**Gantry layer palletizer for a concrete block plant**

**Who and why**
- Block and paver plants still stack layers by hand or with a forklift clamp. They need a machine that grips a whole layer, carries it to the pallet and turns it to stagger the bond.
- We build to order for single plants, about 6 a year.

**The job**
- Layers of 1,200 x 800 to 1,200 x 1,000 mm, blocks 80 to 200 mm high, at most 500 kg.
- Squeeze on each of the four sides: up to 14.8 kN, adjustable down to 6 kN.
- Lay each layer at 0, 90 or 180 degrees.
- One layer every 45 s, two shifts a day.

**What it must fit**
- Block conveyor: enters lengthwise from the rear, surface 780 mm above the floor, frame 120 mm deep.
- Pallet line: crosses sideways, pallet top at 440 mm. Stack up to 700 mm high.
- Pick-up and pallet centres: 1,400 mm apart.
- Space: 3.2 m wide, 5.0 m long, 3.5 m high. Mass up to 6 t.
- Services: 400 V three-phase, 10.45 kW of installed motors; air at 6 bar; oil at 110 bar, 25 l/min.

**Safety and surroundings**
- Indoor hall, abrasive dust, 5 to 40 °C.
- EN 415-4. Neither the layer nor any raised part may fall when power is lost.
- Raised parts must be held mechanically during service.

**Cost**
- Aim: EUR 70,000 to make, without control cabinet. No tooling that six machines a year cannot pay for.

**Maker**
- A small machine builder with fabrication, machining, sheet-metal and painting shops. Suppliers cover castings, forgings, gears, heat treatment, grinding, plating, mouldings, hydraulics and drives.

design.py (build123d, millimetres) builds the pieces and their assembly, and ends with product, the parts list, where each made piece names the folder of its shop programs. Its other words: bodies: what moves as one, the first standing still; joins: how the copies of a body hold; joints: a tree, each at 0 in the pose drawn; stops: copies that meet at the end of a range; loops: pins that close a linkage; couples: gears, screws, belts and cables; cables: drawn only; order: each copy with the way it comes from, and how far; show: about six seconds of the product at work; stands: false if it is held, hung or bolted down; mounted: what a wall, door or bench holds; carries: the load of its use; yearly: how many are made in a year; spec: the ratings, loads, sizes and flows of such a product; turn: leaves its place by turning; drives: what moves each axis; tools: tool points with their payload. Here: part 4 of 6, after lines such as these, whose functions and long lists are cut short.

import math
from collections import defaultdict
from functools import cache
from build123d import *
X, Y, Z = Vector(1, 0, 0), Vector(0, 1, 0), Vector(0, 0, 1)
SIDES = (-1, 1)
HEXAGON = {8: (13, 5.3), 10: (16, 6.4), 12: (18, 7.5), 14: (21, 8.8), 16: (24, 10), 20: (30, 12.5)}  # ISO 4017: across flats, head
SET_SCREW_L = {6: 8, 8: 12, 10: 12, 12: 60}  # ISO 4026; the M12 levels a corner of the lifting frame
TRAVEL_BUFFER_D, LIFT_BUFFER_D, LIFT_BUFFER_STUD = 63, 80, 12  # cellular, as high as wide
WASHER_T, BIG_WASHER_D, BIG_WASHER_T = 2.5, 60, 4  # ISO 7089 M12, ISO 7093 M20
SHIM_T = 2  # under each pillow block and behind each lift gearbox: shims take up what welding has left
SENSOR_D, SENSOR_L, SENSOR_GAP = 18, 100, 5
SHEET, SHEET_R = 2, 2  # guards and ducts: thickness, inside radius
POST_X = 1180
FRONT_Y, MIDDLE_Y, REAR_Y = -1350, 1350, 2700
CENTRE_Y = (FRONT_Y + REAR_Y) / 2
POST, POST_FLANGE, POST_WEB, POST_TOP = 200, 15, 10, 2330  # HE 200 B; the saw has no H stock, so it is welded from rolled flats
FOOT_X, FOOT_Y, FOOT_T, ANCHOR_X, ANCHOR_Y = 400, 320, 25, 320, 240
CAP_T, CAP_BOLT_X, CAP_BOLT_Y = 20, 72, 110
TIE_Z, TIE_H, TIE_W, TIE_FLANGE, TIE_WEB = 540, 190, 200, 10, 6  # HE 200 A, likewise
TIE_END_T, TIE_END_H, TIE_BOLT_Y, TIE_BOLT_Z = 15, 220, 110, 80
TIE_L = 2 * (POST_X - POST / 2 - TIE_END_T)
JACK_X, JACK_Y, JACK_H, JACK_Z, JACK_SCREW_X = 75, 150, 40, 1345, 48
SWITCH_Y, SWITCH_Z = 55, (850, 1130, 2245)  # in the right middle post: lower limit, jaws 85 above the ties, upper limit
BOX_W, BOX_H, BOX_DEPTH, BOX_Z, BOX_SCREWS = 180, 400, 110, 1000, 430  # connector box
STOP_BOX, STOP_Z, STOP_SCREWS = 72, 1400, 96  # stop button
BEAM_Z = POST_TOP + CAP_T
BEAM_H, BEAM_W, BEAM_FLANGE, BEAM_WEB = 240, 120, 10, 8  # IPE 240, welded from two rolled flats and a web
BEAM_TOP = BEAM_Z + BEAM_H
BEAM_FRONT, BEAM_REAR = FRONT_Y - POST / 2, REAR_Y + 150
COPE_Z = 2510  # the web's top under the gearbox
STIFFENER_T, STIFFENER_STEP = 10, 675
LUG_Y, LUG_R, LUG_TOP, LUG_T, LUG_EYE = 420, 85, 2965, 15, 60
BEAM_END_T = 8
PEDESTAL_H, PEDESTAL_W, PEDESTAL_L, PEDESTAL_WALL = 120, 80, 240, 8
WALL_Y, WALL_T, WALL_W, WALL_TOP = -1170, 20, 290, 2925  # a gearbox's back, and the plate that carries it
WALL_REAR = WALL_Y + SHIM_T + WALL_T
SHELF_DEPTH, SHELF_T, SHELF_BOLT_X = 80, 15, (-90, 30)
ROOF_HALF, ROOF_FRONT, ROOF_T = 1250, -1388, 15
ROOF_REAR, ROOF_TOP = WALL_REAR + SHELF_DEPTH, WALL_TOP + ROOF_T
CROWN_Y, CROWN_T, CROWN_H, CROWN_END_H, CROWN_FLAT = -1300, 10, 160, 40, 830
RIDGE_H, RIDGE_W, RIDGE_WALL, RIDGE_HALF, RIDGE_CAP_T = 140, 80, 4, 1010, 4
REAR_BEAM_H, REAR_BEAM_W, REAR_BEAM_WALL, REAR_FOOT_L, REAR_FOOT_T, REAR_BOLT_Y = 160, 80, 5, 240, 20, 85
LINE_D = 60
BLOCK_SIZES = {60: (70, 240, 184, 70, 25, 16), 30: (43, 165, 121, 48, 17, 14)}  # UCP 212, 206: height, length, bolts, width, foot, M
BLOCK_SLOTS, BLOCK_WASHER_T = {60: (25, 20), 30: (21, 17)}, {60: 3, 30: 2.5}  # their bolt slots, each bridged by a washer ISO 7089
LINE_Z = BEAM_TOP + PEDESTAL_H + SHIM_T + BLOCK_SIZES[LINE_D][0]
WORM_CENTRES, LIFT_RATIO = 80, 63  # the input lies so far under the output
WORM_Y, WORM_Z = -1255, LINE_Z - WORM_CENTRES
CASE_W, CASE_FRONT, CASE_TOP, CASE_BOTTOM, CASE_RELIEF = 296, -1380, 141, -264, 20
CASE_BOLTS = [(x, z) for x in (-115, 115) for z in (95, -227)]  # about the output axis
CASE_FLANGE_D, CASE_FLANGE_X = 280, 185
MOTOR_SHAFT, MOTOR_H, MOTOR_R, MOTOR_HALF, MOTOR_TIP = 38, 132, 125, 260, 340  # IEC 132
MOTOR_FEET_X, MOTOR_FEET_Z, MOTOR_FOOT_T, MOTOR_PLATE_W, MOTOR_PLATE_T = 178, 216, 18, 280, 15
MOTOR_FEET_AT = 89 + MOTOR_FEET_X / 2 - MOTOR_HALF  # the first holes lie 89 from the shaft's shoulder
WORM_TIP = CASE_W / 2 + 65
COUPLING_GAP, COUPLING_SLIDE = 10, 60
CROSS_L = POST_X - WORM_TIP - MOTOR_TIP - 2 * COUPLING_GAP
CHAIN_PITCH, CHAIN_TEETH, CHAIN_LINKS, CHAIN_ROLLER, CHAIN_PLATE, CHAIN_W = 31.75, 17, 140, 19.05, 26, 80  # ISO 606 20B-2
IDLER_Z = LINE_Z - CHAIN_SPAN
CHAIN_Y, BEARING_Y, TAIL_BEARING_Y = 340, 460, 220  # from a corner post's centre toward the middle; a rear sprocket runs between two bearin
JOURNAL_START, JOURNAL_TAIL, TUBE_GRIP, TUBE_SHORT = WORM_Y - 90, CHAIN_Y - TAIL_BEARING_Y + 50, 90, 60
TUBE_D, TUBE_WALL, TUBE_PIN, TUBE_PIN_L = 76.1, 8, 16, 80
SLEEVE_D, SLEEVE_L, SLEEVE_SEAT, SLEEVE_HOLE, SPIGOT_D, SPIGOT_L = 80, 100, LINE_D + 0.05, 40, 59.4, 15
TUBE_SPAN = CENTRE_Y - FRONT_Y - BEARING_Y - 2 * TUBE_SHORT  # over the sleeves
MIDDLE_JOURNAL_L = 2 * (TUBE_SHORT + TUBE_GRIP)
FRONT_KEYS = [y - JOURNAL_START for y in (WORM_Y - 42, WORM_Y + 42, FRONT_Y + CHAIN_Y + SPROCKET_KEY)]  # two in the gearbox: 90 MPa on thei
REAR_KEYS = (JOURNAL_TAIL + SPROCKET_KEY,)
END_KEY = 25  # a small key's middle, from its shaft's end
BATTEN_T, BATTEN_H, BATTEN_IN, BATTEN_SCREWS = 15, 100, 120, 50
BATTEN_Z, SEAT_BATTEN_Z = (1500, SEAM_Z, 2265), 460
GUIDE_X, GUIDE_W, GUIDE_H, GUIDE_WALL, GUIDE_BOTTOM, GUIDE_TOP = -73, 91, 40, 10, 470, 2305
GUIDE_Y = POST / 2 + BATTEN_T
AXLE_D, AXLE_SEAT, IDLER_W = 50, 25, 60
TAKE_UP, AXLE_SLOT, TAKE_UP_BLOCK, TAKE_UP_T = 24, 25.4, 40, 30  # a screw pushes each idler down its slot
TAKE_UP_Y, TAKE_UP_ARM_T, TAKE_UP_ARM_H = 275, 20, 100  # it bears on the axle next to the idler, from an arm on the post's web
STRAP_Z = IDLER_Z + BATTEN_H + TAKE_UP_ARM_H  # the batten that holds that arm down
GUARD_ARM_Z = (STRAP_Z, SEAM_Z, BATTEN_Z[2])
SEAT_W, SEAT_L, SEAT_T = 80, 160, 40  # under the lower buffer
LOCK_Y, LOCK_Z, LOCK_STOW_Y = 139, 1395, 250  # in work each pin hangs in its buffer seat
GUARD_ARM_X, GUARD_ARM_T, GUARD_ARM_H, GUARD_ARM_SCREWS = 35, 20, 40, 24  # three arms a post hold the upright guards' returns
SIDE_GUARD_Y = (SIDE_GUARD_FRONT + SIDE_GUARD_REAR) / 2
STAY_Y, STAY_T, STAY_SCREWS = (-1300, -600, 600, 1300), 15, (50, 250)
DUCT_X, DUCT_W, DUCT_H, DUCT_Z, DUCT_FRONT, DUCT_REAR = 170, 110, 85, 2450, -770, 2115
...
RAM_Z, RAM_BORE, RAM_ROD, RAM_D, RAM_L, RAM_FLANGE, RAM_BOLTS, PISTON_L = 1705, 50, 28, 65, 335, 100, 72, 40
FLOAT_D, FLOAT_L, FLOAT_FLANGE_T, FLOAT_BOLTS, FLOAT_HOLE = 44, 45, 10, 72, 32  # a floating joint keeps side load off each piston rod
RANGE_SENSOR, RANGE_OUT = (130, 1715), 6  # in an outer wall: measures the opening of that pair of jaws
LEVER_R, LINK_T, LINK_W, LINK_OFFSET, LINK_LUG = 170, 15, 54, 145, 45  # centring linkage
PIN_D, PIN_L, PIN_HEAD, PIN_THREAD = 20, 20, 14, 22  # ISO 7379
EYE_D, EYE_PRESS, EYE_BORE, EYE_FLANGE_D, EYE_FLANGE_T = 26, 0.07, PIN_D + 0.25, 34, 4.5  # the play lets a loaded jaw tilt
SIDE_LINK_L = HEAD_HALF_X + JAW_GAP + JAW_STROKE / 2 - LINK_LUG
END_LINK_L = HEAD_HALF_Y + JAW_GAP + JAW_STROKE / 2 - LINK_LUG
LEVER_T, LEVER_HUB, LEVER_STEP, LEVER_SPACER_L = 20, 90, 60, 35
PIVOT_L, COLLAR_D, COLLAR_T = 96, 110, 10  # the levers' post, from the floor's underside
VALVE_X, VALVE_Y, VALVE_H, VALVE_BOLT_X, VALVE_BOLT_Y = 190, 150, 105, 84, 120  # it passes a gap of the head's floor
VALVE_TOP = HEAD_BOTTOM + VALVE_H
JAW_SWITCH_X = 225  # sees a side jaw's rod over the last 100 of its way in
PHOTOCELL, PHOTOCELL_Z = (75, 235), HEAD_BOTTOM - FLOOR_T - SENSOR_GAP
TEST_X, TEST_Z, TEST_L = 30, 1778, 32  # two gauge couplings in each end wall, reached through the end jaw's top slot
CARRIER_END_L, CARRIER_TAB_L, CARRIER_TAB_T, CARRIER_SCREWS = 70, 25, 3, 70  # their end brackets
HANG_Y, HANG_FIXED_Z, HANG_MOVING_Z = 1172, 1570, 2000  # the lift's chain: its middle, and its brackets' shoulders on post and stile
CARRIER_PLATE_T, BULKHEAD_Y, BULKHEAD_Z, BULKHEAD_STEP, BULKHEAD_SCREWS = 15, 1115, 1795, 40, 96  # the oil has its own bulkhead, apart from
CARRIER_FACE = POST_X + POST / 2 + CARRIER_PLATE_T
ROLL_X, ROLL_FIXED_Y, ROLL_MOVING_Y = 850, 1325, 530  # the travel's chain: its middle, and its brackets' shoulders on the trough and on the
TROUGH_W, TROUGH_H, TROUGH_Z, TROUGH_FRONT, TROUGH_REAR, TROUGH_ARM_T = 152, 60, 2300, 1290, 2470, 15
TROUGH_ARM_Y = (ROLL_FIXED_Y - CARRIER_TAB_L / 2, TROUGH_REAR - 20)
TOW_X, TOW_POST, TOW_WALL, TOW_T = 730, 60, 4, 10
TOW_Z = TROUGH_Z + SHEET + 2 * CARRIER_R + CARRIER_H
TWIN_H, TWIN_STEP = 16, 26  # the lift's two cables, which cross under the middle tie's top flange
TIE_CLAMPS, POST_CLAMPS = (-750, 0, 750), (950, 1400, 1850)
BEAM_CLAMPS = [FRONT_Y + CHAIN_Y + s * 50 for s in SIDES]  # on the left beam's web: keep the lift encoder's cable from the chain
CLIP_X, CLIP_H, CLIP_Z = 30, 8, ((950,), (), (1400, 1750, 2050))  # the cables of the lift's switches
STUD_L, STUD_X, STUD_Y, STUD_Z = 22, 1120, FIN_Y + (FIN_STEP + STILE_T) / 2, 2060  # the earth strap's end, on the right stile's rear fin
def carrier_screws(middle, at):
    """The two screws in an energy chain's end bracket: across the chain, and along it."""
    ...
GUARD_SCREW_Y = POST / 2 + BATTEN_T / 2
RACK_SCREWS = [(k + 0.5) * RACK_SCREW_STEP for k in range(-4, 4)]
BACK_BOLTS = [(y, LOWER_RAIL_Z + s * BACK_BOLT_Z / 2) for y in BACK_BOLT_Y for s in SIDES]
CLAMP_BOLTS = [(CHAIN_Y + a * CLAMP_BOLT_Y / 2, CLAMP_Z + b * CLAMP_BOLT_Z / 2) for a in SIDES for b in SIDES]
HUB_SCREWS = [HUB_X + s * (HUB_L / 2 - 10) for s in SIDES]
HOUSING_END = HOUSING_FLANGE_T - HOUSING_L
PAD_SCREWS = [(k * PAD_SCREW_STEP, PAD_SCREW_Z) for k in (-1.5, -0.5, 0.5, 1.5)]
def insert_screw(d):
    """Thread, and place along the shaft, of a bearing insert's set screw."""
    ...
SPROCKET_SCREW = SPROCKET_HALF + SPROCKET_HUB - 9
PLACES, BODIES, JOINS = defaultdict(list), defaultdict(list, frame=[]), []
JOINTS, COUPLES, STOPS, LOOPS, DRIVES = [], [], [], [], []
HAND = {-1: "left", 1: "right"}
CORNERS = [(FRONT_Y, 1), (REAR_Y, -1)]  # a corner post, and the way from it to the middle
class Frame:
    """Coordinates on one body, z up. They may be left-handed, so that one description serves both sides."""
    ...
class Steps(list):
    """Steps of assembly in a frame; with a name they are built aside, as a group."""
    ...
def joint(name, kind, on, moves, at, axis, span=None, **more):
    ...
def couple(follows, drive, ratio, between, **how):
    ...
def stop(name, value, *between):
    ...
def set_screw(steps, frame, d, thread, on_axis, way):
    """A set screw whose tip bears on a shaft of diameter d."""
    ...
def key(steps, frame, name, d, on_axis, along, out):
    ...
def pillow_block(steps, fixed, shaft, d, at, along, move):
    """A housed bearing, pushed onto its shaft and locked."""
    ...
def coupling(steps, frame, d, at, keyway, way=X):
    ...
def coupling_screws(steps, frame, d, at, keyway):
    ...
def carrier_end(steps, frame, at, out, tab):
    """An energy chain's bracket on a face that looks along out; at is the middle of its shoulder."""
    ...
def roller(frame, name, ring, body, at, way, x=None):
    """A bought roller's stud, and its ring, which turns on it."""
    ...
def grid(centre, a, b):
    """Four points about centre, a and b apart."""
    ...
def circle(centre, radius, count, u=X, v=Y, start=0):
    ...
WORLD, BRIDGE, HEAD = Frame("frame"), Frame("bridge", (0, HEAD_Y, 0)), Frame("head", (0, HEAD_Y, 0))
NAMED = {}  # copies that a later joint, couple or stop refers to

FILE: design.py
# ---------------------------------------------------------------- portal
def post(side, y, inward):
    f = Frame("frame", (side * POST_X, y, 0), X * side, Y * inward)
    steps, flange_x = Steps(f, f"{HAND[side]} post at {y}"), (POST - POST_FLANGE) / 2
    wired, slotted = side > 0 and y == MIDDLE_Y, side < 0 and y != REAR_Y
    web = steps.put(f.lay("Post web", (0, 0, (FOOT_T + POST_TOP) / 2), Z, X))
    outer = steps.put(f.lay("Box flange" if wired else "Slotted flange" if slotted else "Outer flange", (flange_x, 0, 0), Z, Y), X * 100, weld=[web])
    inner = steps.put(f.lay("Switch flange" if wired else "Inner flange", (-flange_x, 0, 0), Z, Y), -X * 100, weld=[web])
    steps.put(f.lay("Foot", (0, 0, FOOT_T / 2)), -Z * 100, weld=[web, outer, inner])
    steps.put(f.lay("Cap", (0, 0, POST_TOP + CAP_T / 2)), Z * 100, weld=[web, outer, inner])
    if slotted:
        steps.put(f.lay("Jack block", (POST / 2 + JACK_X / 2, 0, JACK_Z), Y, X), X * 200, weld=[outer])
    if wired:
        steps.put([f.aim("Cable clip", (CLIP_X, POST_WEB / 2, z), Y, X) for clips in CLIP_Z for z in clips], Y * 300, weld=[web])
        steps.put(WORLD.lay("Carrier plate", X * (CARRIER_FACE - CARRIER_PLATE_T / 2), Y, Z), X * 200, weld=[outer])
    if side < 0 and y == MIDDLE_Y:
        steps.put([f.aim("Cable clamp", (0, POST_WEB / 2, z), Y, X) for z in POST_CLAMPS], Y * 300, weld=[web])
    if y != MIDDLE_Y:
        arm_z, seat_top = IDLER_Z + BATTEN_H / 2, UPRIGHT_BOTTOM - SOLE_T - LIFT_DOWN - LIFT_BUFFER_D
        batten = lambda name, z: f.lay(name, (0, GUARD_SCREW_Y, z), X, Z)
        battens = steps.put([batten("Plain batten", SEAT_BATTEN_Z), *[batten("Batten", z) for z in BATTEN_Z], batten("Idler batten", IDLER_Z)], Y * 200, weld=[outer, inner])
        seat = steps.put(f.lay("Buffer seat", (GUIDE_X, GUIDE_Y, seat_top - SEAT_T / 2)), Y * 200, weld=battens[:1])
        arm = steps.put(f.lay("Tension arm", Z * arm_z, Y, Z), Y * 300, weld=[web, battens[-1]])
        strap = steps.put(batten("Plain batten", STRAP_Z), Y * 200, weld=[outer, inner, arm])
        over = Vector(0, TAKE_UP_Y, arm_z)
        steps.put(f.lay("Tension block", over + Z * TAKE_UP_T / 2), Y * 200, weld=[arm])
        steps.put(f.aim("Guide", (GUIDE_X, GUIDE_Y, (GUIDE_BOTTOM + GUIDE_TOP) / 2), Y, Z), Y * 400, weld=[*battens, strap])
        for z, root in zip(GUARD_ARM_Z, (strap, *battens[2:4])):
            steps.put(f.lay("Guard arm", (GUARD_ARM_X, 0, z), Y, Z), Y * 200, weld=[root])
        steps.put(f.aim("Idler axle", (0, GUIDE_Y, IDLER_Z), Y), Y * 300)
        for name, behind in (("Large washer", 0), ("Nut M20", BIG_WASHER_T)):
            steps.put(f.aim(name, (0, POST / 2 - behind, IDLER_Z), -Y), -Y * 40, -Z * 150, X * 10, Y * 400)
        steps.screw("Nut M12", [over + Z * TAKE_UP_T], Z, 100)
        steps.put(f.aim("Bolt M12x90", (0, TAKE_UP_Y, IDLER_Z + AXLE_D / 2 + 90)), Z * 120, Y * 300)
        NAMED["lower buffer", side, y] = steps.put(f.aim("Lift buffer", (GUIDE_X, UPRIGHT_Y, seat_top)), Z * 15, Y * 300)
        steps.put(f.aim("Locking pin", (GUIDE_X, LOCK_STOW_Y, seat_top)), Z * 130, Y * 300, rests=[seat])
        body, centre = f"{HAND[side]} {'front' if inward > 0 else 'rear'} idler", (0, CHAIN_Y, IDLER_Z)
        idler, _ = steps.put([f.on(body).aim("Idler", centre, Y), f.aim("Idler hub", centre, Y)], Y * 200)
        steps.put(f.aim("End washer", (0, CHAIN_Y + IDLER_W / 2, IDLER_Z), Y), Y * 100)
        steps.screw("Bolt M10x25", [(0, CHAIN_Y + IDLER_W / 2 + 3, IDLER_Z)], Y)
        joint(body, "hinge", "frame", body, f.point(centre), Y)
        NAMED["idler", side, y] = body, idler
    if slotted:
        under = Vector(POST / 2 + JACK_SCREW_X, 0, JACK_Z - JACK_H / 2)
        steps.put(f.aim("Nut M20", under, -Z), -Z * 30, X * 200)
        steps.put(f.aim("Bolt M20x100", under - Z * 62, -Z), -Z * 120, X * 200)
    if wired:
        steps.put([f.aim("Proximity switch", (RAIL_X + SENSOR_GAP - POST_X, SWITCH_Y, z), X) for z in SWITCH_Z], -X * 200)
        steps.screw("Sensor nut", [(-POST / 2, SWITCH_Y, z) for z in SWITCH_Z], -X)
        for name, z, step in (("Connector box", BOX_Z, BOX_SCREWS), ("Stop button", STOP_Z, STOP_SCREWS)):
            steps.put(f.lay(name, (POST / 2, 0, z), Y, Z), X * 300)
            steps.screw("Screw M6x12", [(POST / 2 + 2, SWITCH_Y, z + s * step / 2) for s in SIDES], X)
        carrier_end(steps, WORLD, (CARRIER_FACE, HANG_Y, HANG_FIXED_Z), X, Z)
        steps.put(WORLD.lay("Oil bulkhead", (CARRIER_FACE, BULKHEAD_Y, BULKHEAD_Z), Y, Z), X * 200)
        steps.screw("Screw M6x12", [(CARRIER_FACE + CARRIER_TAB_T, BULKHEAD_Y + s * BULKHEAD_SCREWS / 2, BULKHEAD_Z) for s in SIDES], X, frame=WORLD)
    return steps


def portal(y, inward):
    """Two posts and the low tie between them."""
    f = Frame("frame", (0, y, TIE_Z))
    tie, steps = Steps(f, f"tie at {y}"), Steps(f, f"portal at {y}")
    web = tie.put(f.lay("Tie web", (0, 0, 0), X, Z))
    flanges = [tie.put(f.lay("Tie flange", Z * s * (TIE_H - TIE_FLANGE) / 2), Z * s * 100, weld=[web]) for s in SIDES]
    for s in SIDES:
        tie.put(f.lay("Tie end", X * s * (TIE_L + TIE_END_T) / 2, Y, Z), X * s * 100, weld=[web, *flanges])
    if y == MIDDLE_Y:
        tie.put([f.aim("Cable clamp", (x, TIE_WEB / 2, 0), Y, Z) for x in TIE_CLAMPS], Y * 200, weld=[web])
    steps.put(tie)
    for s in SIDES:
        steps.put(post(s, y, inward), X * s * 400)
        for row in SIDES:
            steps.put([f.aim("Bolt M12x30", (s * TIE_L / 2, row * TIE_BOLT_Y / 2, k * TIE_BOLT_Z / 2), -X * s) for k in SIDES], -X * s * 200, Y * row * 500)
    return steps


BEARINGS_Y = (FRONT_Y + BEARING_Y, CENTRE_Y, REAR_Y - BEARING_Y, REAR_Y - TAIL_BEARING_Y)


def side_beam(side):
    f = Frame("frame", (side * POST_X, 0, 0), X * side)
    steps, middle = Steps(f, f"{HAND[side]} beam"), BEAM_Z + BEAM_H / 2
    web = steps.put(f.lay("Beam web", (0, 0, 0), Y, Z))
    bottom = steps.put(f.lay("Bottom flange", (0, 0, BEAM_Z + BEAM_FLANGE / 2), Y, X), -Z * 100, weld=[web])
    top = steps.put(f.lay("Top flange", (0, 0, BEAM_TOP - BEAM_FLANGE / 2), Y, X), Z * 100, weld=[web])
    wall = steps.put(WORLD.lay("Gearbox wall", f.point(Y * (WALL_REAR - WALL_T / 2)), X, Z), -Y * 400, weld=[web, bottom, top])
    steps.put(f.lay("Beam end", (0, BEAM_FRONT - BEAM_END_T / 2, (BEAM_Z + COPE_Z) / 2), X, Z), -Y * 100, weld=[web, bottom])
    steps.put(f.lay("Shelf", (0, ROOF_REAR - SHELF_DEPTH / 2, WALL_TOP - SHELF_T / 2)), Z * 100, weld=[wall])
    for s in SIDES:
        steps.put([f.lay("Stiffener", (s * BEAM_WEB / 2, y, middle), X * s, Z) for y in range(FRONT_Y + STIFFENER_STEP, REAR_Y + 1, STIFFENER_STEP)], X * s * 250, weld=[web, top, bottom])
    steps.put([f.aim("Pedestal", (0, y, BEAM_TOP + PEDESTAL_H / 2)) for y in BEARINGS_Y], Z * 400, weld=[top])
    steps.put([f.lay("Guard stay", (0, SIDE_GUARD_Y + y, 0), X, Z) for y in STAY_Y], Z * 400, weld=[top])
    lug = steps.put(f.lay("Lifting lug", ((BEAM_W - LUG_T) / 2, LUG_Y, BEAM_TOP), Y, Z), Z * 400, weld=[top])
    steps.put(f.lay("Lug gusset", Y * LUG_Y, X, Z), X * 250, weld=[web, top, bottom, lug])
    if side < 0:
        steps.put([f.lay("Duct arm", (0, y, DUCT_Z), X, Z) for y in DUCT_ARM_Y], X * 250, weld=[web])
        steps.put([f.aim("Cable clamp", (BEAM_WEB / 2, y, DUCT_Z + TWIN_STEP), X, -Z) for y in BEAM_CLAMPS], X * 250, weld=[web])
    for y, inward in CORNERS:
        NAMED["upper buffer", side, y] = steps.put(f.aim("Buffer", (TOP_BUFFER[0], y + inward * TOP_BUFFER[1], BEAM_Z), -Z), -Z * 100)
    return steps


def line_shaft(steps, side):
    """The shaft is lowered onto its pedestals; its front journal is then pushed in through the gearbox wall, sprocket and bearing."""
    body = f"{HAND[side]} line shaft"
    fixed = Frame("frame", (side * POST_X, 0, LINE_Z), X * side)
    f = fixed.on(body)
    shaft = Steps(f, body)

    def journal(name, along, start, keys):
        end = Steps(f, f"{HAND[side]} {name.lower()}")
        bar = end.put(f.aim(name, Y * start, along, -Z))
        for k in keys:
            key(end, f, "Key 18x11x70", LINE_D, Y * start + along * k, Y, -Z)
        return end, bar

    def pin(into, y, *through):
        into.put(f.aim("Spring pin", (0, y, -TUBE_PIN_L / 2)), Z * 200, press=through)

    middle = shaft.put(f.aim("Middle journal", Y * (CENTRE_Y - MIDDLE_JOURNAL_L / 2), Y))
    pillow_block(shaft, fixed, f, LINE_D, Y * CENTRE_Y, Y, Y * 300)
    far, sleeves = TUBE_SHORT + TUBE_SPAN - TUBE_GRIP / 2, {}
    for s in SIDES:
        tube, near, out = Steps(f, f"{HAND[side]} {'rear' if s > 0 else 'front'} tube"), Y * (CENTRE_Y + s * TUBE_SHORT), Y * s
        pipe = tube.put(f.aim("Torque tube", near + out * SLEEVE_L, out))
        inner = tube.put(f.aim("Tube sleeve", near, out), -out * 100, weld=[pipe])
        sleeves[s] = tube.put(f.aim("Tube sleeve", near + out * TUBE_SPAN, -out), out * 100, weld=[pipe])
        shaft.put(tube, out * 200)
        pin(shaft, near.Y + s * TUBE_GRIP / 2, inner, middle)

    chain = Y * (REAR_Y - CHAIN_Y)
    end, bar = journal("Rear journal", -Y, chain.Y + JOURNAL_TAIL, REAR_KEYS)
    NAMED["sprocket", side, REAR_Y] = end.put(f.aim("Sprocket", chain, -Y, -Z), -Y * 400)
    set_screw(end, f, LINE_D, 10, chain - Y * SPROCKET_SCREW, Z)
    pillow_block(end, fixed, f, LINE_D, Y * BEARINGS_Y[2], -Y, -Y * 300)
    pillow_block(end, fixed, f, LINE_D, Y * BEARINGS_Y[3], Y, Y * 300)
    shaft.put(end, Y * 200)
    pin(shaft, CENTRE_Y + far, sleeves[1], bar)
    steps.put([fixed.lay("Large shim", (0, y, -BLOCK_SIZES[LINE_D][0] - SHIM_T / 2)) for y in BEARINGS_Y], Z * 500)
    steps.put(shaft, Z * 500)

    chain, bearing = Y * (FRONT_Y + CHAIN_Y), Y * BEARINGS_Y[0]
    steps.put([fixed.aim(f"Pillow block {LINE_D}", bearing, Y), f.aim(f"Bearing insert {LINE_D}", bearing, Y)], Z * 500)
    NAMED["sprocket", side, FRONT_Y] = steps.put(f.aim("Sprocket", chain, Y, -Z), Z * 500)
    end, bar = journal("Front journal", Y, JOURNAL_START, FRONT_KEYS)
    steps.put(end, -Y * 800)
    pin(steps, CENTRE_Y - far, sleeves[-1], bar)
    for at in (chain + Y * SPROCKET_SCREW, bearing + Y * insert_screw(LINE_D)[1]):
        set_screw(steps, f, LINE_D, 10, at, Z)
    joint(body, "hinge", "frame", body, f.origin, Y)


def front_member():
    f = WORLD
    steps = Steps(f, "front cross member")
    roof = steps.put(f.lay("Roof", (0, 0, WALL_TOP + ROOF_T / 2)))
    crown = steps.put(f.lay("Crown", (0, CROWN_Y + CROWN_T / 2, ROOF_TOP), X, Z), Z * 100, weld=[roof])
    centre = Vector(0, CROWN_Y - RIDGE_W / 2, ROOF_TOP + RIDGE_H / 2)
    ridge = steps.put(f.aim("Ridge", centre), Z * 200, weld=[roof, crown])
    for s in SIDES:
        normal = (X * s + Z).normalized()
        steps.put(f.lay("Ridge cap", centre + X * s * (RIDGE_HALF - RIDGE_H / 2) + normal * RIDGE_CAP_T / 2, (X * s - Z).normalized(), Y), normal * 300, weld=[ridge])
    steps.put(f.lay("Motor plate", (0, WORM_Y + MOTOR_H + MOTOR_PLATE_T / 2, 0), X, Z), -Z * 100, weld=[roof])
    return steps


def rear_member():
    steps = Steps(WORLD, "rear cross member")
    beam = steps.put(WORLD.aim("Rear beam", (0, REAR_Y, BEAM_TOP + REAR_FOOT_T + REAR_BEAM_H / 2)))
    steps.put([WORLD.lay("Rear foot", (s * POST_X, REAR_Y, BEAM_TOP + REAR_FOOT_T / 2), X * s) for s in SIDES], -Z * 100, weld=[beam])
    return steps


def lift_drive(steps):
    """Each gearbox goes onto its journal by itself, then its cross shaft. The motor comes last, while the inner couplings are slid back."""
    centre, aside = Vector(0, WORM_Y, WORM_Z), {}
    inner, outer = X * (MOTOR_TIP + COUPLING_GAP / 2), X * (POST_X - WORM_TIP - COUPLING_GAP / 2)
    frames = {side: Frame("lift rotor", centre, X * side) for side in SIDES}
    for side, f in frames.items():
        hand, axis = HAND[side].title(), (side * POST_X, WORM_Y, LINE_Z)
        unit = [WORLD.aim(f"{hand} gearbox", axis), WORLD.on(f"{HAND[side]} line shaft").aim(f"{hand} worm wheel", axis, Y, -Z), f.aim(f"{hand} worm", X * POST_X, -X)]
        NAMED["gearbox", side] = unit[1:]
        if side < 0:
            unit.append(f.on("frame").aim("Lift encoder", X * (POST_X + CASE_FLANGE_X), X, -Z))
        steps.put(unit, -Y * 600)
        for s in SIDES:
            steps.put([WORLD.lay("Gearbox shim", (side * POST_X + x, WALL_Y + SHIM_T / 2, LINE_Z + z), X, Z) for x, z in CASE_BOLTS if s * x > 0], X * s * 150)
        steps.screw("Gearbox bolt", [(side * POST_X + x, CASE_FRONT, LINE_Z + z) for x, z in CASE_BOLTS], -Y, 400)
        coupling(steps, f, MOTOR_SHAFT, outer, Z, -X)
        shaft, start = Steps(f, f"{HAND[side]} cross shaft"), MOTOR_TIP + COUPLING_GAP
        shaft.put(f.aim("Cross shaft", X * start, X))
        for along in (END_KEY, CROSS_L - END_KEY):
            key(shaft, f, "Key 10x8x36", MOTOR_SHAFT, X * (start + along), X, Z)
        steps.put(shaft, -X * 200, -Y * 400, frame=f)
        aside[coupling(steps, f, MOTOR_SHAFT, inner, Z, -X)] = f.way(X * COUPLING_SLIDE)
    motor = steps.put([WORLD.aim("Lift motor", centre), WORLD.on("lift rotor").aim("Lift rotor", centre)], -Y * 600)
    steps[-1]["aside"] = aside
    feet = Vector(MOTOR_FEET_AT, WORM_Y + MOTOR_H, WORM_Z)
    for p in grid(feet, X * MOTOR_FEET_X, Z * MOTOR_FEET_Z):
        steps.put(WORLD.aim("Nut M10", p - Y * MOTOR_FOOT_T, -Y), Z * (p - feet).Z / 2, X * (p - feet).X * 2, Y * 400)
        steps.screw("Bolt M10x45", [p + Y * MOTOR_PLATE_T], Y, 200)
    for f in frames.values():
        for at in (inner, outer):
            coupling_screws(steps, f, MOTOR_SHAFT, at, Z)
    joint("lift rotor", "hinge", "frame", "lift rotor", centre, X)
    force = 7500 / (1455 / 60 / LIFT_RATIO * CHAIN_TEETH * CHAIN_PITCH / 1000) * 0.72  # 7.5 kW at 1455 rpm; gearboxes and chains pass 72%
    DRIVES.append({"joint": "lift", "by": motor, "rated": round(force, -2), "peak": round(1.5 * force, -2), "speed": round(1455 / 60 / LIFT_RATIO * CHAIN_TEETH * CHAIN_PITCH), "brake": True})


# ---------------------------------------------------------------- head
def lever_pin(jaw, length):
    """Where a link of that length meets its lever, in the jaw's frame."""
    lug = Vector(jaw - LINK_LUG, LINK_OFFSET)
    angle = math.atan2(lug.Y, lug.X) + math.acos((LEVER_R**2 + lug.length**2 - length**2) / (2 * LEVER_R * lug.length))
    return Vector(math.cos(angle), math.sin(angle)) * LEVER_R


LEVER_Z = HEAD_BOTTOM - FLOOR_T - COLLAR_T - 0.5 - LEVER_T  # the upper lever's underside
PAIRS = {  # outer wall, jaw, rods, link, the lever's underside, and each jaw's way out
    "Side": (HEAD_HALF_X, SIDE_JAW_X, SIDE_RODS, SIDE_LINK_L, LEVER_Z - LEVER_STEP, {"right jaw": X, "left jaw": -X}),
    "End": (HEAD_HALF_Y, END_JAW_Y, END_RODS, END_LINK_L, LEVER_Z, {"front jaw": -Y, "rear jaw": Y}),
}
PAD_OFF = {"Side": SIDE_PAD_OFF, "End": END_PAD_OFF}
JAW_SWITCH = Vector(JAW_SWITCH_X, -SIDE_RODS[0] - ROD_D / 2 - SENSOR_GAP, SIDE_RODS[1])


def jaw_frames(pair):
    return {name: Frame("head", HEAD.origin, out, Z.cross(out)) for name, out in PAIRS[pair][-1].items()}


def head_frame():
    steps, walls = Steps(HEAD, "head frame"), defaultdict(list)
    lid = steps.put(HEAD.lay("Head lid", Z * (HEAD_TOP - LID_T / 2)))
    steps.put(HEAD.lay("Lower seat", Z * (HEAD_TOP + RING_SEAT_T / 2)), Z * 100, weld=[lid])
    steps.put(HEAD.lay("Home flag", HOME_WAY * FLAG_R + Z * (HEAD_TOP + FLAG_H / 2), Z.cross(HOME_WAY), Z), Z * 100, weld=[lid])
    for pair, name, back, thickness, meets in (("End", "Long web", INNER_BACK, INNER_T, ()), ("Side", "Short web", INNER_BACK, INNER_T, ["Long web"]), ("Side", "Side wall", 0, OUTER_T, ["Long web"]), ("End", "End wall", 0, OUTER_T, ["Side wall"])):
        walls[name] = [f.lay(name, X * (PAIRS[pair][0] - back - thickness / 2), Y, Z) for f in jaw_frames(pair).values()]
        steps.put(walls[name], -Z * 400, weld=[lid, *(w for other in meets for w in walls[other])])
    floor = steps.put(HEAD.lay("Head floor", Z * (HEAD_BOTTOM - FLOOR_T / 2)), -Z * 100, weld=[w for pair in walls.values() for w in pair])
    steps.put(HEAD.aim("Pivot post", Z * (HEAD_BOTTOM - FLOOR_T)), -Z * 200, weld=[floor])
    return steps


def jaw(pair, name, f):
    _, x, rods, _, lever_z, _ = PAIRS[pair]
    f, back, off, pad_z = f.on(name), x + JAW_T, PAD_OFF[pair], JAW_BOTTOM + PAD_H / 2
    steps = Steps(f, name)
    face = steps.put(f.lay(f"{pair} jaw", X * (x + JAW_T / 2), Y, Z))
    sockets = steps.put([f.aim("Rod socket", (back + SOCKET_OUT - SOCKET_L, s * rods[0], rods[1]), X) for s in SIDES], X * 100, weld=[face])
    if pair == "Side":
        steps.put(f.lay("Jaw bar", (back + SOCKET_OUT / 2, 0, rods[1] - (SOCKET_D + JAW_BAR_H) / 2), Y, Z), X * 100, weld=[face, *sockets])
        steps.put(f.lay("Jaw rib", (back + JAW_RIB_H / 2, 0, JAW_LEDGE_Z), Y, X), X * 100, weld=[face])
        steps.put(f.aim("Jaw tube", (back + JAW_TUBE / 2, 0, JAW_BOTTOM + JAW_TUBE / 2 + 10), X, Y), X * 100, weld=[face])
    else:
        arms = [steps.put(f.aim("Jaw arm", (back + JAW_BOX_W / 2, s * rods[0], rods[1] - JAW_ARM_EYE), X, Z), X * 100, weld=[face, socket]) for s, socket in zip(SIDES, sockets)]
        steps.put(f.aim("Jaw box", (back + JAW_BOX_W / 2, 0, JAW_BOX_Z), X, Y), X * 100, weld=[face, *arms])
        for s, arm in zip(SIDES, arms):
            steps.put(f.lay("Arm cap", (back, s * rods[0], JAW_ARM_BOTTOM - ARM_CAP_T / 2), Y, X), X * 100, weld=[face, arm])
    steps.put(f.lay("Jaw lug", (x, LINK_OFFSET, lever_z + LEVER_T / 2), Y, -X), -X * 100, weld=[face])
    steps.put(f.aim(f"{pair} pad beam", (x - off / 2, 0, pad_z), X, Y), -X * 150, weld=[face])
    pad = steps.put(f.lay(f"{pair} pad back", (x - off - PAD_BACK_T / 2, 0, pad_z), Y, Z), -X * 150)
    if pair == "Side":
        steps.screw("Bolt M8x90", [(back, y, z) for y, z in PAD_SCREWS], X)
    else:
        steps.screw("Cap screw M8x140", [(x - off - PAD_BACK_T, y, z) for y, z in PAD_SCREWS], -X)
    steps.put(f.lay(f"{pair} pad", (x - off - PAD_BACK_T - RUBBER_T / 2, 0, pad_z), Y, Z), -X * 150, glue=[pad])  # bonded
    for s, socket in zip(SIDES, sockets):
        steps.put(f.aim("Guide rod", (back + SOCKET_OUT - SOCKET_FLOOR, s * rods[0], rods[1]), X), -X * 200, press=[socket])
    steps.screw("Bolt M16x30", [(back + SOCKET_OUT, s * rods[0], rods[1]) for s in SIDES], X)
    return steps


def bushed(f, name, a, b, z, eyes):
    """A lever or link from a to b whose underside is at z, with a bronze bush pressed into each eye from below."""
    steps, along = Steps(f, f.body), (b - a).normalized()
    thickness, liner = (LEVER_T, "Pivot bush") if name == "Lever" else (LINK_T, "Eye bush")
    bar = steps.put(f.lay(name, (a + b) / 2 + Z * (z + thickness / 2), along, Z.cross(along)))
    steps.put([f.aim(liner, p + Z * z, -Z) for p in eyes], -Z * 60, press=[bar])
    return steps


def head():
    steps = Steps(HEAD, "head")
    steps.put(head_frame())
    steps.put(HEAD.aim("Valve block", Z * HEAD_BOTTOM), Z * 5, -X * 135, Y * 180, -X * 120, -Z * 400)  # from below, as for service
    steps.screw("Bolt M10x30", grid(Z * (HEAD_BOTTOM - FLOOR_T), X * VALVE_BOLT_X, Y * VALVE_BOLT_Y), -Z)
    steps.put([HEAD.aim("Union rotor", (0, 0, 0)), BRIDGE.aim("Union housing", (0, 0, 0))], Z * 400)
    for p in grid((0, 0, 0), X * UNION_BOLTS, Y * UNION_BOLTS):
        steps.put(HEAD.aim("Cap screw M8x25", p + Z * (VALVE_TOP + UNION_FLANGE_T)), Z * 60, Y * p.Y, Z * 600)
    steps.put(HEAD.aim("Proximity switch", JAW_SWITCH, -Y), -Y * 100, -Z * 400)
    steps.put(HEAD.aim("Sensor nut", (JAW_SWITCH_X, INNER_BACK - HEAD_HALF_Y, SIDE_RODS[1]), -Y), -Y * 60, -Z * 400)
    steps.put(HEAD.aim("Photocell", (*PHOTOCELL, PHOTOCELL_Z)), -Z * 200)
    steps.screw("Sensor nut", [(*PHOTOCELL, HEAD_BOTTOM - FLOOR_T)], -Z)
    for pair, (wall, x, rods, _, _, _) in PAIRS.items():
        for k, (name, f) in enumerate(jaw_frames(pair).items()):
            for s in SIDES:
                at, guide = Vector(wall, s * rods[0], rods[1]), Steps(f, f"{HAND[s]} housing of the {name}")
                housing = guide.put(f.aim("Rod housing", at, X))
                for z, way in ((HOUSING_FLANGE_T, X), (HOUSING_END, -X)):
                    guide.put(f.aim("Rod bush", at + X * z, way), way * 100, press=[housing])
                steps.put(guide, X * 300, frame=f)
                steps.screw("Bolt M10x25", circle(at + X * HOUSING_FLANGE_T, HOUSING_BOLT_R, 4, Y, Z, 45), X, frame=f)
                steps.screw("Grease nipple", [at + X * NIPPLE_AT - Z * HOUSING_D / 2], -Z, frame=f)
            ram = steps.put([f.aim("Cylinder", (wall, 0, RAM_Z), X), f.on(name).aim("Piston", (x, 0, RAM_Z), X)], X * 400, frame=f)
            steps.screw("Bolt M10x25", grid((wall + HOUSING_FLANGE_T, 0, RAM_Z), Y * RAM_BOLTS, Z * RAM_BOLTS), X, 400, f)
            if not k:
                steps.put(f.aim("Range sensor", (wall + RANGE_OUT, *RANGE_SENSOR), -X), X * 200, frame=f)
                steps.screw("Sensor nut", [(wall, *RANGE_SENSOR)], X, frame=f)
            if pair == "End":
                steps.screw("Test coupling", [(wall, s * TEST_X, TEST_Z) for s in SIDES], X, frame=f)
            steps.put(jaw(pair, name, f), X * 600, frame=f)
            steps.put([f.on(name).aim(part, (x + JAW_T, 0, RAM_Z), X, Y) for part in ("Floating joint", "Floating stud")], X * 100, frame=f)
            steps.screw("Bolt M10x25", [(x + JAW_T + FLOAT_FLANGE_T, s * FLOAT_BOLTS / 2, RAM_Z) for s in SIDES], X, frame=f.on(name))
            slide = name if k else f"{pair.lower()} clamp"
            joint(slide, "slide", "head", name, f.point((wall, 0, rods[1])), f.way(-X if pair == "Side" else X), [0, JAW_STROKE])
            for value in (0, JAW_STROKE):
                stop(slide, value, *ram)
            if not k:
                force = math.pi / 4 * (RAM_BORE**2 - RAM_ROD**2) * 11  # the rod's side at 110 bar, where the relief valve opens; 40 bar gives 5 kN
                # Both jaws of a pair have a cylinder, on one valve, and pilot check valves hold them
                DRIVES.append({"joint": slide, "by": ram, "rated": round(force, -2), "peak": round(force, -2), "speed": 100, "brake": True})
    for pair, (_, x, _, length, z, _) in reversed(PAIRS.items()):
        lever, frames, pin, lug = f"{pair.lower()} lever", jaw_frames(pair), lever_pin(x, length), Vector(x - LINK_LUG, LINK_OFFSET)
        if pair == "Side":
            steps.put(HEAD.aim("Lever spacer", Z * (LEVER_Z - EYE_FLANGE_T - 0.25)), -Z * 500)
        steps.put(bushed(next(iter(frames.values())).on(lever), "Lever", -pin, pin, z, [Vector()]), -Z * 500)
        joint(lever, "hinge", "head", lever, HEAD.point(Z * z), Z)
        for name, f in frames.items():
            body, past_pad = name.replace("jaw", "link"), (-Z * 80, -X * 200, -Z * 500)
            steps.put(bushed(f.on(body), f"{pair} link", pin, lug, z - PIN_L + EYE_FLANGE_T, [pin, lug]), *past_pad, frame=f)
            steps.put([f.on(lever).aim("Link screw", pin + Z * z, -Z), f.on(name).aim("Link screw", lug + Z * z, -Z)], *past_pad, frame=f)
            joint(body, "hinge", lever, body, f.point(pin + Z * z), Z)
            LOOPS.append({"between": [body, name], "at": f.point(lug + Z * z), "axis": Z})
    for name, under in (("Large washer", 0), ("Bolt M20x30", BIG_WASHER_T)):
        steps.screw(name, [Z * (HEAD_BOTTOM - FLOOR_T - PIVOT_L - under)], -Z, 500)
    NAMED["ring"], _ = steps.put([HEAD.aim("Outer race", Z * RING_Z), BRIDGE.aim("Inner race", Z * RING_Z)], Z * 200)
    steps.screw("Cap screw M12x55", circle(Z * (RING_Z + RING_SCREW_SEAT), OUTER_BOLT_R, RING_BOLTS), Z)
    # Wide open, the side jaws would meet the rails: the controller turns the head only while the jaw switch is on.
    # The turn also waits for "end range" to read 200 of the end jaws' stroke or less, which keeps them from the rails,
    # and for "tie switch" to be off, which keeps all four jaws above the low ties.
    joint("turn", "hinge", "bridge", "head", HEAD.point(Z * RING_Z), Z, TURN_RANGE, after={"side clamp": JAW_STROKE})
    return steps

# ---------------------------------------------------------------- bridge
def bridge_frame():
    f = BRIDGE
    steps = Steps(f, "bridge frame")
    deck = steps.put(f.lay("Deck", Z * (DECK_TOP - DECK_T / 2)))
    steps.put(f.lay("Upper seat", Z * (RING_TOP + RING_SEAT_T / 2), X, -Y), -Z * 100, weld=[deck])
    girders = steps.put([f.aim(name, (0, s * GIRDER_Y, GIRDER_Z)) for s, name in zip(SIDES, ("Front girder", "Rear girder"))], Z * 200, weld=[deck])
    steps.put([f.lay("Deck rib", (s * DECK_RIB_X, 0, DECK_TOP + DECK_RIB_H / 2), Y, Z) for s in SIDES], Z * 200, weld=[deck, *girders])
    steps.put(f.lay("Home tab", HOME_WAY * HOME_TAB_R + Z * HOME_Z, Z.cross(HOME_WAY), Z), -Z * 100, weld=[deck])
    steps.put(f.lay("Drive pad", (0, DRIVE_Y, PAD_TOP - PAD_T / 2)), Z * 100, weld=girders[:1])
    for side in SIDES:
        s = Frame("bridge", f.origin, X * side)
        cheek = steps.put(s.lay("Cheek", X * (CHEEK_X + CHEEK_T / 2), Y, Z), X * 100, frame=s, weld=girders)
        steps.put([s.lay("Follower ear", (0, e * FOLLOWER_Y, FOLLOWER_Z - EAR_T / 2)) for e in SIDES], X * 100, frame=s, weld=[cheek])
        steps.put(s.lay("Ledge", (0, DRIVE_Y, CHEEK_TOP + LEDGE_T / 2)), Z * 100, weld=[cheek])
        if side < 0:
            steps.put(s.lay("Switch cam", X * (CHEEK_X + CHEEK_T + STILE_T / 2), Y, Z), X * 100, frame=s, weld=[cheek])
    mast = steps.put(f.aim("Tow post", (TOW_X, GIRDER_Y, (GIRDER_Z + GIRDER / 2 + TOW_Z) / 2), Y, Z), Z * 100, weld=girders[1:])
    steps.put(f.lay("Tow plate", Z * (TOW_Z + TOW_T / 2)), Z * 100, weld=[mast])
    return steps


def gearmotor(steps, axis, at, z, x, *moves):
    """The four parts of a worm gearmotor; gives the motor's two."""
    name, rotor = axis.title(), f"{axis} rotor"
    parts = [BRIDGE.on(body).aim(f"{name} {part}", at, z, x) for part, body in (("gearbox", "bridge"), ("motor", "bridge"), ("rotor", rotor), ("output", f"{axis} shaft"))]
    steps.put(parts, *moves)
    centres, ratio = {"travel": (TRAVEL_CENTRES, TRAVEL_RATIO), "turn": (TURN_CENTRES, TURN_RATIO)}[axis]
    joint(f"{axis} shaft", "hinge", "bridge", f"{axis} shaft", BRIDGE.point(at), z)
    joint(rotor, "hinge", "bridge", rotor, BRIDGE.point(at) + z.cross(x) * centres, x)
    couple(rotor, f"{axis} shaft", ratio, parts[2:], unit=True)
    return parts[1:3]


def travel_drive():
    steps, centre = Steps(BRIDGE, "travel drive"), Vector(0, DRIVE_Y, DRIVE_Z)
    motor = gearmotor(steps, "travel", centre, -X, -Y)
    for side in SIDES:
        f = Frame("travel shaft", BRIDGE.point(centre), X * side)
        at, start, tip = X * (TRAVEL_TIP + COUPLING_GAP / 2), TRAVEL_TIP + COUPLING_GAP, RACK_X + PINION_W / 2
        coupling(steps, f, DRIVE_D, at, -Z)
        shaft = Steps(f, f"{HAND[side]} travel shaft")
        shaft.put(f.aim("Travel shaft", X * start, X, -Z))
        pillow_block(shaft, f.on("bridge"), f, DRIVE_D, X * DRIVE_BLOCK_X, -X, X * 200)
        for along in (END_KEY, DRIVE_L - END_KEY):
            key(shaft, f, "Key 8x7x36", DRIVE_D, X * (start + along), X, -Z)
        NAMED["travel pinion"] = shaft.put(f.aim("Travel pinion", X * tip, -X, -Z), X * 100)
        set_screw(shaft, f, DRIVE_D, 8, X * (tip - PINION_W - PINION_HUB_L / 2), Z)
        steps.put(shaft, X * 200, frame=f)
        coupling_screws(steps, f, DRIVE_D, at, -Z)
    speed = 1420 / 60 / TRAVEL_RATIO * 2 * math.pi * PINION_R
    force = 2200 / (speed / 1000) * 0.82  # 2.2 kW at 1420 rpm; worm and racks pass 82%
    peak = SMALL_RATING / (PINION_R / 1000)  # its inverter's current limit holds the gearbox to its rating
    DRIVES.append({"joint": "travel", "by": motor, "rated": round(force, -2), "peak": round(peak, -2), "speed": round(speed), "brake": True})
    return steps


def wheel(steps, side, end):
    body = f"{HAND[side]} {'rear' if end > 0 else 'front'} wheel"
    f = Frame("bridge", BRIDGE.point((side * (CHEEK_X + CHEEK_T), end * WHEEL_Y, WHEEL_Z)), X * side)
    unit = Steps(f, body)
    tyre = NAMED["wheel", side, end] = unit.put(f.on(body).aim("Wheel", X * WHEEL_OUT, X))
    for x in (WHEEL_SPACER + BEARING_W, WHEEL_SPACER):
        outer, _ = unit.put([f.on(body).aim("Bearing outer ring", X * x, X), f.aim("Bearing inner ring", X * x, X)], -X * 80)
        JOINS.append([outer, tyre, "press"])
    unit.put(f.on(body).aim("Circlip", X * WHEEL_SPACER, X), -X * 80, snap=[tyre])
    unit.put(f.aim("Wheel axle", (0, 0, 0), X), X * 150)
    unit.put(f.aim("Wheel spacer", (0, 0, 0), X), -X * 100)
    steps.put(unit, Y * end * 300, frame=f)
    steps.put(f.aim("Large washer", -X * CHEEK_T, -X), -X * 60, Y * end * 300, frame=f)
    steps.put(f.aim("Nut M20", -X * (CHEEK_T + BIG_WASHER_T), -X), -X * 60, Y * end * 300, frame=f)
    joint(body, "hinge", "bridge", body, f.origin, X)


def bridge():
    f = BRIDGE
    steps, axis = Steps(f, "bridge"), Vector(TURN_X, 0, 0)
    steps.put(bridge_frame())
    motor = gearmotor(steps, "turn", axis + Z * (DECK_TOP + TURN_H), Z, Y, Z * 400)
    steps.screw("Bolt M10x35", grid(axis + Z * (DECK_TOP - DECK_T), X * TURN_BOLTS, Y * TURN_BOLTS), -Z)
    shaft = f.on("turn shaft")
    NAMED["turn pinion"] = steps.put(shaft.aim("Turn pinion", axis + Z * RING_Z), -Z * 200)
    set_screw(steps, shaft, DRIVE_D, 8, axis + Z * (RING_Z + TURN_PINION_W + PINION_HUB_L / 2), -X)
    for name, under in (("End washer", 0), ("Bolt M10x25", 3)):
        steps.screw(name, [axis + Z * (RING_Z - under)], -Z, frame=shaft)
    ratio = TURN_RATIO * RING_TEETH / TURN_TEETH
    torque = 750 / (1400 * math.pi / 30) * ratio * 0.6  # 0.75 kW at 1400 rpm; worm and ring pass 60%
    peak = SMALL_RATING * RING_TEETH / TURN_TEETH  # its inverter's current limit holds the gearbox to its rating
    DRIVES.append({"joint": "turn", "by": motor, "rated": round(torque, -1), "peak": peak, "speed": round(1400 * 6 / ratio), "brake": True})
    steps.put(f.aim("Proximity switch", HOME_WAY * HOME_R + Z * HOME_Z, HOME_WAY), HOME_WAY * 300)
    steps.screw("Sensor nut", [HOME_WAY * (HOME_TAB_R + HOME_TAB_T / 2) + Z * HOME_Z], HOME_WAY)
    steps.put(f.aim("Tray", (0, TRAY_Y, GIRDER_TOP), X, Y), Z * 200)
    steps.screw("Cable saddle", [(x, TRAY_Y, GIRDER_TOP + SHEET) for x in TRAY_SCREWS[:2]], Z)
    steps.screw("Screw M6x30", [(x, TRAY_Y, GIRDER_TOP + SHEET + SADDLE_H) for x in TRAY_SCREWS[:2]], Z)
    steps.screw("Screw M6x12", [(x, TRAY_Y, GIRDER_TOP + SHEET) for x in TRAY_SCREWS[2:]], Z)
    ledge = CHEEK_TOP + LEDGE_T
    steps.put([f.lay("Small shim", (s * DRIVE_BLOCK_X, DRIVE_Y, ledge + SHIM_T / 2), Y, X) for s in SIDES], Z * 200)
    steps.put(travel_drive(), Z * 400)
    steps.screw("Bolt M10x30", grid((0, DRIVE_Y, PAD_TOP + 15), X * PAD_BOLT_X, Y * PAD_BOLT_Y), Z, 400)
    for name, over in (("Washer M14", 0), ("Bolt M14x40", BLOCK_WASHER_T[DRIVE_D])):
        steps.screw(name, grid((0, DRIVE_Y, ledge + SHIM_T + BLOCK_SIZES[DRIVE_D][4] + over), X * 2 * DRIVE_BLOCK_X, Y * BLOCK_SIZES[DRIVE_D][2]), Z)
    for name, x in STATIONS.items():
        steps.put(f.aim(name, (x, STATION_Y, GIRDER_TOP)), Z * 400)
        steps.screw("Cap screw M6x100", [(x + u, STATION_Y + v, GIRDER_TOP + STATION_H) for u, v in STATION_SCREWS], Z)
    carrier_end(steps, f, (ROLL_X, ROLL_MOVING_Y, TOW_Z), -Z, -Y)
    for side in SIDES:
        for end in SIDES:
            corner, ear = f"{HAND[side]} {'rear' if end > 0 else 'front'}", Vector(side * FOLLOWER_X, end * FOLLOWER_Y, FOLLOWER_Z)
            steps.put(roller(f, "Cam follower", "Follower ring", f"{corner} side roller", ear, Z), Z * 40, X * side * 100)
            steps.screw("Thin nut", [ear - Z * EAR_T], -Z)
            slot, out = Vector(side * CHEEK_X, end * KEEPER_Y, KEEPER_Z), X * side
            steps.put(f.aim("Washer M12", slot + out * CHEEK_T, out), out * 40, Z * 300)
            steps.put(roller(f, "Cam follower", "Follower ring", f"{corner} keeper", slot + out * (CHEEK_T + WASHER_T), out), out * 40, Z * 300)
            steps.put(f.aim("Thin nut", slot, -out), -out * 40, Z * 300)
            wheel(steps, side, end)
    joint("travel", "slide", "lift frame", "bridge", f.point(Z * WHEEL_Z), Y, [-TRAVEL_FRONT, TRAVEL_REAR])
    return steps


# ---------------------------------------------------------------- lifting frame
TRAVEL_SWITCH_X = CHEEK_X + CHEEK_T + STILE_T + SENSOR_GAP
TRAVEL_SWITCHES = {"rear limit": (REAR_SWITCH_Y, ZONE_SWITCH_Z), "zone switch": (SWITCH_PLATE_Y, ZONE_SWITCH_Z), "front limit": (SWITCH_PLATE_Y, FRONT_SWITCH_Z)}
HUB_Z = LOWER_RAIL_Z + BACK_TIE_H / 2


def fit_stile(steps, f, sensor):
    """The stop screw, and one half of the light barrier on its sliding angle."""
    steps.screw("Nut M20", [(STOP_SCREW_X, FIN_Y, FIN_TOP + STOP_BLOCK_T)], Z)
    steps.screw(f"Bolt M20x{STOP_SCREW_L}", [(STOP_SCREW_X, FIN_Y, BEAM_Z - LIFT_UP - STOP_SQUEEZE - HEXAGON[20][1])], Z)
    steps.put(f.aim("Barrier angle", (STILE_X, BARRIER_Y, ANGLE_TOP), X, -Y * f.x.X), X * 150)
    for name, x, way in (("Bolt M12x35", STILE_X + ANGLE_WALL, X), ("Washer M12", RAIL_X, -X), ("Nut M12", RAIL_X - WASHER_T, -X)):
        steps.screw(name, [(x, BARRIER_Y + s * ANGLE_BOLTS / 2, BARRIER_Z) for s in SIDES], way)
    for name, z in (("Nut M12", STILE_LEDGE_Z + STILE_LEDGE_T / 2), (f"Bolt M12x{SETTER_L}", ANGLE_TOP + SETTER_L)):
        steps.put(f.aim(name, (STILE_X + SETTER_OUT, SETTER_Y, z)), Z * 100, X * 200)
    steps.put(f.aim(sensor, (BARRIER_X, BARRIER_Y, BARRIER_Z), X), X * 200)
    steps.screw("Sensor nut", [(STILE_X + ANGLE_WALL, BARRIER_Y, BARRIER_Z)], X)


def lifting_side(side):
    f = Frame("lift frame", x=X * side)
    steps, top = Steps(f, f"{HAND[side]} lifting side"), UPPER_RAIL_Z + RAIL_H / 2
    rails = steps.put([f.aim(name, (RAIL_X, CENTRE_Y, z), -X, Y) for name, z in (("Upper rail", UPPER_RAIL_Z), ("Lower rail", LOWER_RAIL_Z))])
    stile = steps.put(f.lay("Stile", X * (RAIL_X + STILE_T / 2), Y, Z), X * 100, weld=rails)
    rib = steps.put(f.lay("Stile rib", (STILE_X + STILE_RIB / 2, STILE_RIB_Y, (STILE_BOTTOM + STILE_TOP) / 2), Z, X), X * 100, weld=[stile])
    for name, length, heights in (("Long stay", LONG_STAY_L, LONG_STAY_Z), ("Short stay", SHORT_STAY_L, SHORT_STAY_Z)):
        steps.put([f.lay(name, (STILE_X + STILE_RIB / 2, STILE_RIB_Y + (STILE_T + length) / 2, z), Y, X) for z in heights], X * 100, weld=[stile, rib])
    fins = steps.put([f.lay("Stop fin", (STILE_X, FIN_Y + s * FIN_STEP / 2, 0), X, Z) for s in SIDES], X * 100, weld=[stile])
    steps.put(f.lay("Stop block", (STILE_X + FIN_W / 2, FIN_Y, FIN_TOP + STOP_BLOCK_T / 2)), X * 150, weld=[stile, *fins])
    steps.put(f.lay("Stile ledge", (STILE_X + STILE_LEDGE_W / 2, STILE_LEDGE_Y, STILE_LEDGE_Z), Y, X), X * 100, weld=[stile])
    steps.put(f.lay("Track", (TRACK_X, (TRACK_FRONT + TRACK_REAR) / 2, WHEEL_Z - WHEEL_D / 2 - TRACK_T / 2), Y, X), -X * 100, weld=rails[:1])
    steps.put([f.lay("Track stop", (0, y, UPPER_RAIL_Z), X, Z) for y in (TRACK_FRONT - TRACK_STOP_T / 2, TRACK_REAR + TRACK_STOP_T / 2)], -X * 100, weld=rails[:1])
    steps.put([f.lay("Rail end", (RAIL_X - RAIL_END_W / 2, CENTRE_Y + s * (RAIL_L + RAIL_END_T) / 2, RAIL_END_Z), X, Z) for s in SIDES], -X * 200, weld=rails[:1])
    steps.put(f.lay("Rack bar", (RACK_X + (RACK_SIZE + RACK_BAR_T) / 2, RACK_Y, top + RACK_BAR_H / 2), Y, Z), Z * 100, weld=rails[:1])
    if side < 0:
        steps.put(f.lay("Switch plate", (RAIL_X + STILE_T / 2, SWITCH_PLATE_Y, CLAMP_Z), Y, Z), X * 100, weld=rails)
        steps.put(f.lay("Switch tab", (RAIL_X + STILE_T / 2, REAR_SWITCH_Y, ZONE_SWITCH_Z), Y, Z), X * 100, weld=rails[:1])
    else:
        steps.put(f.lay("Lift cam", (RAIL_X - STILE_T / 2, MIDDLE_Y + SWITCH_Y, (UPPER_RAIL_Z + LOWER_RAIL_Z) / 2), Z, Y), X * 100, weld=rails)
        steps.put([f.lay("Trough arm", Y * y, X, Z) for y in TROUGH_ARM_Y], Z * 100, weld=rails[:1])
        steps.put(f.aim("Earth stud", (STUD_X, STUD_Y, STUD_Z), Y), Y * 100, weld=fins[1:])
    corners, face = {y: Frame("lift frame", (side * POST_X, y, 0), X * side, Y * inward) for y, inward in CORNERS}, RAIL_X + UPRIGHT_T - POST_X
    for y, c in corners.items():
        upright = steps.put(c.lay("Front upright" if y == FRONT_Y else "Rear upright", X * (face - UPRIGHT_T / 2), Y, Z), X * 100, weld=rails)
        shoe = steps.put(c.lay("Shoe", Y * (UPRIGHT_Y + SHOE_T / 2), X, Z), X * 100, weld=[upright])
        sole = steps.put(c.lay("Sole", (GUIDE_X, sum(SOLE_Y) / 2, UPRIGHT_BOTTOM - SOLE_T / 2)), -Z * 100, weld=[shoe])
        steps.put(c.lay("Level block", (face + LEVEL_W / 2, CHAIN_Y, LEVEL_Z + LEVEL_H / 2), Y, X), X * 100, weld=[upright])
        stop("lift", LIFT_UP, shoe, NAMED["upper buffer", side, y])
        stop("lift", -LIFT_DOWN, sole, NAMED["lower buffer", side, y])
    for y, c in corners.items():
        steps.put([c.lay("Roller shim", (GUIDE_X, UPRIGHT_Y - ROLLER_SHIM / 2, z), Z, X) for z in ROLLER_Z], -Y * 100, frame=c)
        for level, z in zip(("lower", "upper"), ROLLER_Z):
            body = f"{HAND[side]} {'front' if y == FRONT_Y else 'rear'} {level} roller"
            steps.put(roller(c, "Guide roller", "Roller ring", body, (GUIDE_X, UPRIGHT_Y - ROLLER_SHIM, z), -Y, Z), -Y * 100, frame=c)
        for name, over in (("Washer M12", 0), ("Bolt M12x35", WASHER_T)):
            steps.put([c.aim(name, (GUIDE_X, UPRIGHT_Y + SHOE_T + over, z + s * ROLLER_BOLTS / 2), Y) for z in ROLLER_Z for s in SIDES], Y * 60, X * 200, frame=c)
        steps.put(c.lay("Chain packer", (face + PACKER_T / 2, CHAIN_Y, CLAMP_Z), Y, Z), X * 200)
        NAMED["clamp", side, y] = steps.put(c.aim("Chain clamp", (face + PACKER_T, CHAIN_Y, CLAMP_Z), -X, Z), X * 200)
        for name, over in (("Washer M12", 0), ("Bolt M12x70", WASHER_T)):
            steps.screw(name, [(RAIL_X - POST_X - over, v, z) for v, z in CLAMP_BOLTS], -X, frame=c)
        steps.screw("Set screw M12", [(face + LEVEL_W / 2, CHAIN_Y, CLAMP_Z + CLAMP_H / 2 + SET_SCREW_L[12])], Z, frame=c)
    fit_stile(steps, f, "Barrier receiver" if side < 0 else "Barrier sender")
    NAMED["rack", side] = steps.put(f.aim("Rack", (RACK_X, RACK_Y, top), Z, Y * side), Z * 200)
    steps.screw("Cap screw M8x35", [(RACK_X + RACK_SIZE / 2 - RACK_SEAT, RACK_Y + y, top + RACK_SCREW_Z) for y in RACK_SCREWS], -X)
    for end, y, value in ((-1, TRACK_FRONT, -TRAVEL_FRONT), (1, TRACK_REAR, TRAVEL_REAR)):
        buffer = steps.put(f.aim("Travel buffer", (TRAVEL_BUFFER_X, y, WHEEL_Z), -Y * end), -Y * end * 30, -X * 200)
        stop("travel", value, NAMED["wheel", side, end], buffer)
    if side < 0:
        steps.put([f.aim("Proximity switch", (TRAVEL_SWITCH_X, *at), X) for at in TRAVEL_SWITCHES.values()], X * 200)
        steps.screw("Sensor nut", [(STILE_X, *at) for at in TRAVEL_SWITCHES.values()], X)
    else:
        carrier_end(steps, f, (STILE_X, HANG_Y, HANG_MOVING_Z), X, Z)
        steps.put(f.aim("Trough", (ROLL_X, 0, TROUGH_Z), Y, -X), Z * 100)
        carrier_end(steps, f, (ROLL_X, ROLL_FIXED_Y, TROUGH_Z + SHEET), Z, -Y)
        steps.screw("Screw M6x12", [(*at, TROUGH_Z + SHEET) for at in carrier_screws(ROLL_X, TROUGH_ARM_Y[1])], Z)
    return steps


def lifting_frame():
    """Head and bridge on trestles; the two sides are pushed over the wheels and tied at the rear."""
    f = Frame("lift frame")
    steps, tie = Steps(f, "lifting frame"), Steps(f, "back tie")
    steps.put(head())
    steps.put(bridge(), Z * 600)
    steps.screw("Bolt M12x60", circle(Z * DECK_TOP, INNER_BOLT_R, RING_BOLTS), Z, 600, BRIDGE)
    tube = tie.put(f.aim("Back tie", (0, BACK_TIE_Y, LOWER_RAIL_Z)))
    for s in SIDES:
        tie.put(f.lay("Back end", (s * (RAIL_X - LOWER_WALL - BACK_END_T / 2), BACK_END_Y, LOWER_RAIL_Z), Y, Z), X * s * 100, weld=[tube])
    tie.put(f.aim("Distributor", (HUB_X, BACK_TIE_Y, HUB_Z)), Z * 100)
    tie.screw("Screw M6x30", [(x, BACK_TIE_Y, HUB_Z + HUB_H) for x in HUB_SCREWS], Z)
    for s in SIDES:
        steps.put(lifting_side(s), X * s * 400)
        if s < 0:
            steps.put(tie, X * 100, Y * 400)
        steps.screw("Bolt M12x35", [(s * (RAIL_X + UPRIGHT_T), y, z) for y, z in BACK_BOLTS], X * s)
    couple("turn shaft", "turn", -RING_TEETH / TURN_TEETH, [NAMED["turn pinion"], NAMED["ring"]])
    couple("travel shaft", "travel", math.degrees(1 / PINION_R), [NAMED["travel pinion"], NAMED["rack", 1]])
    return steps
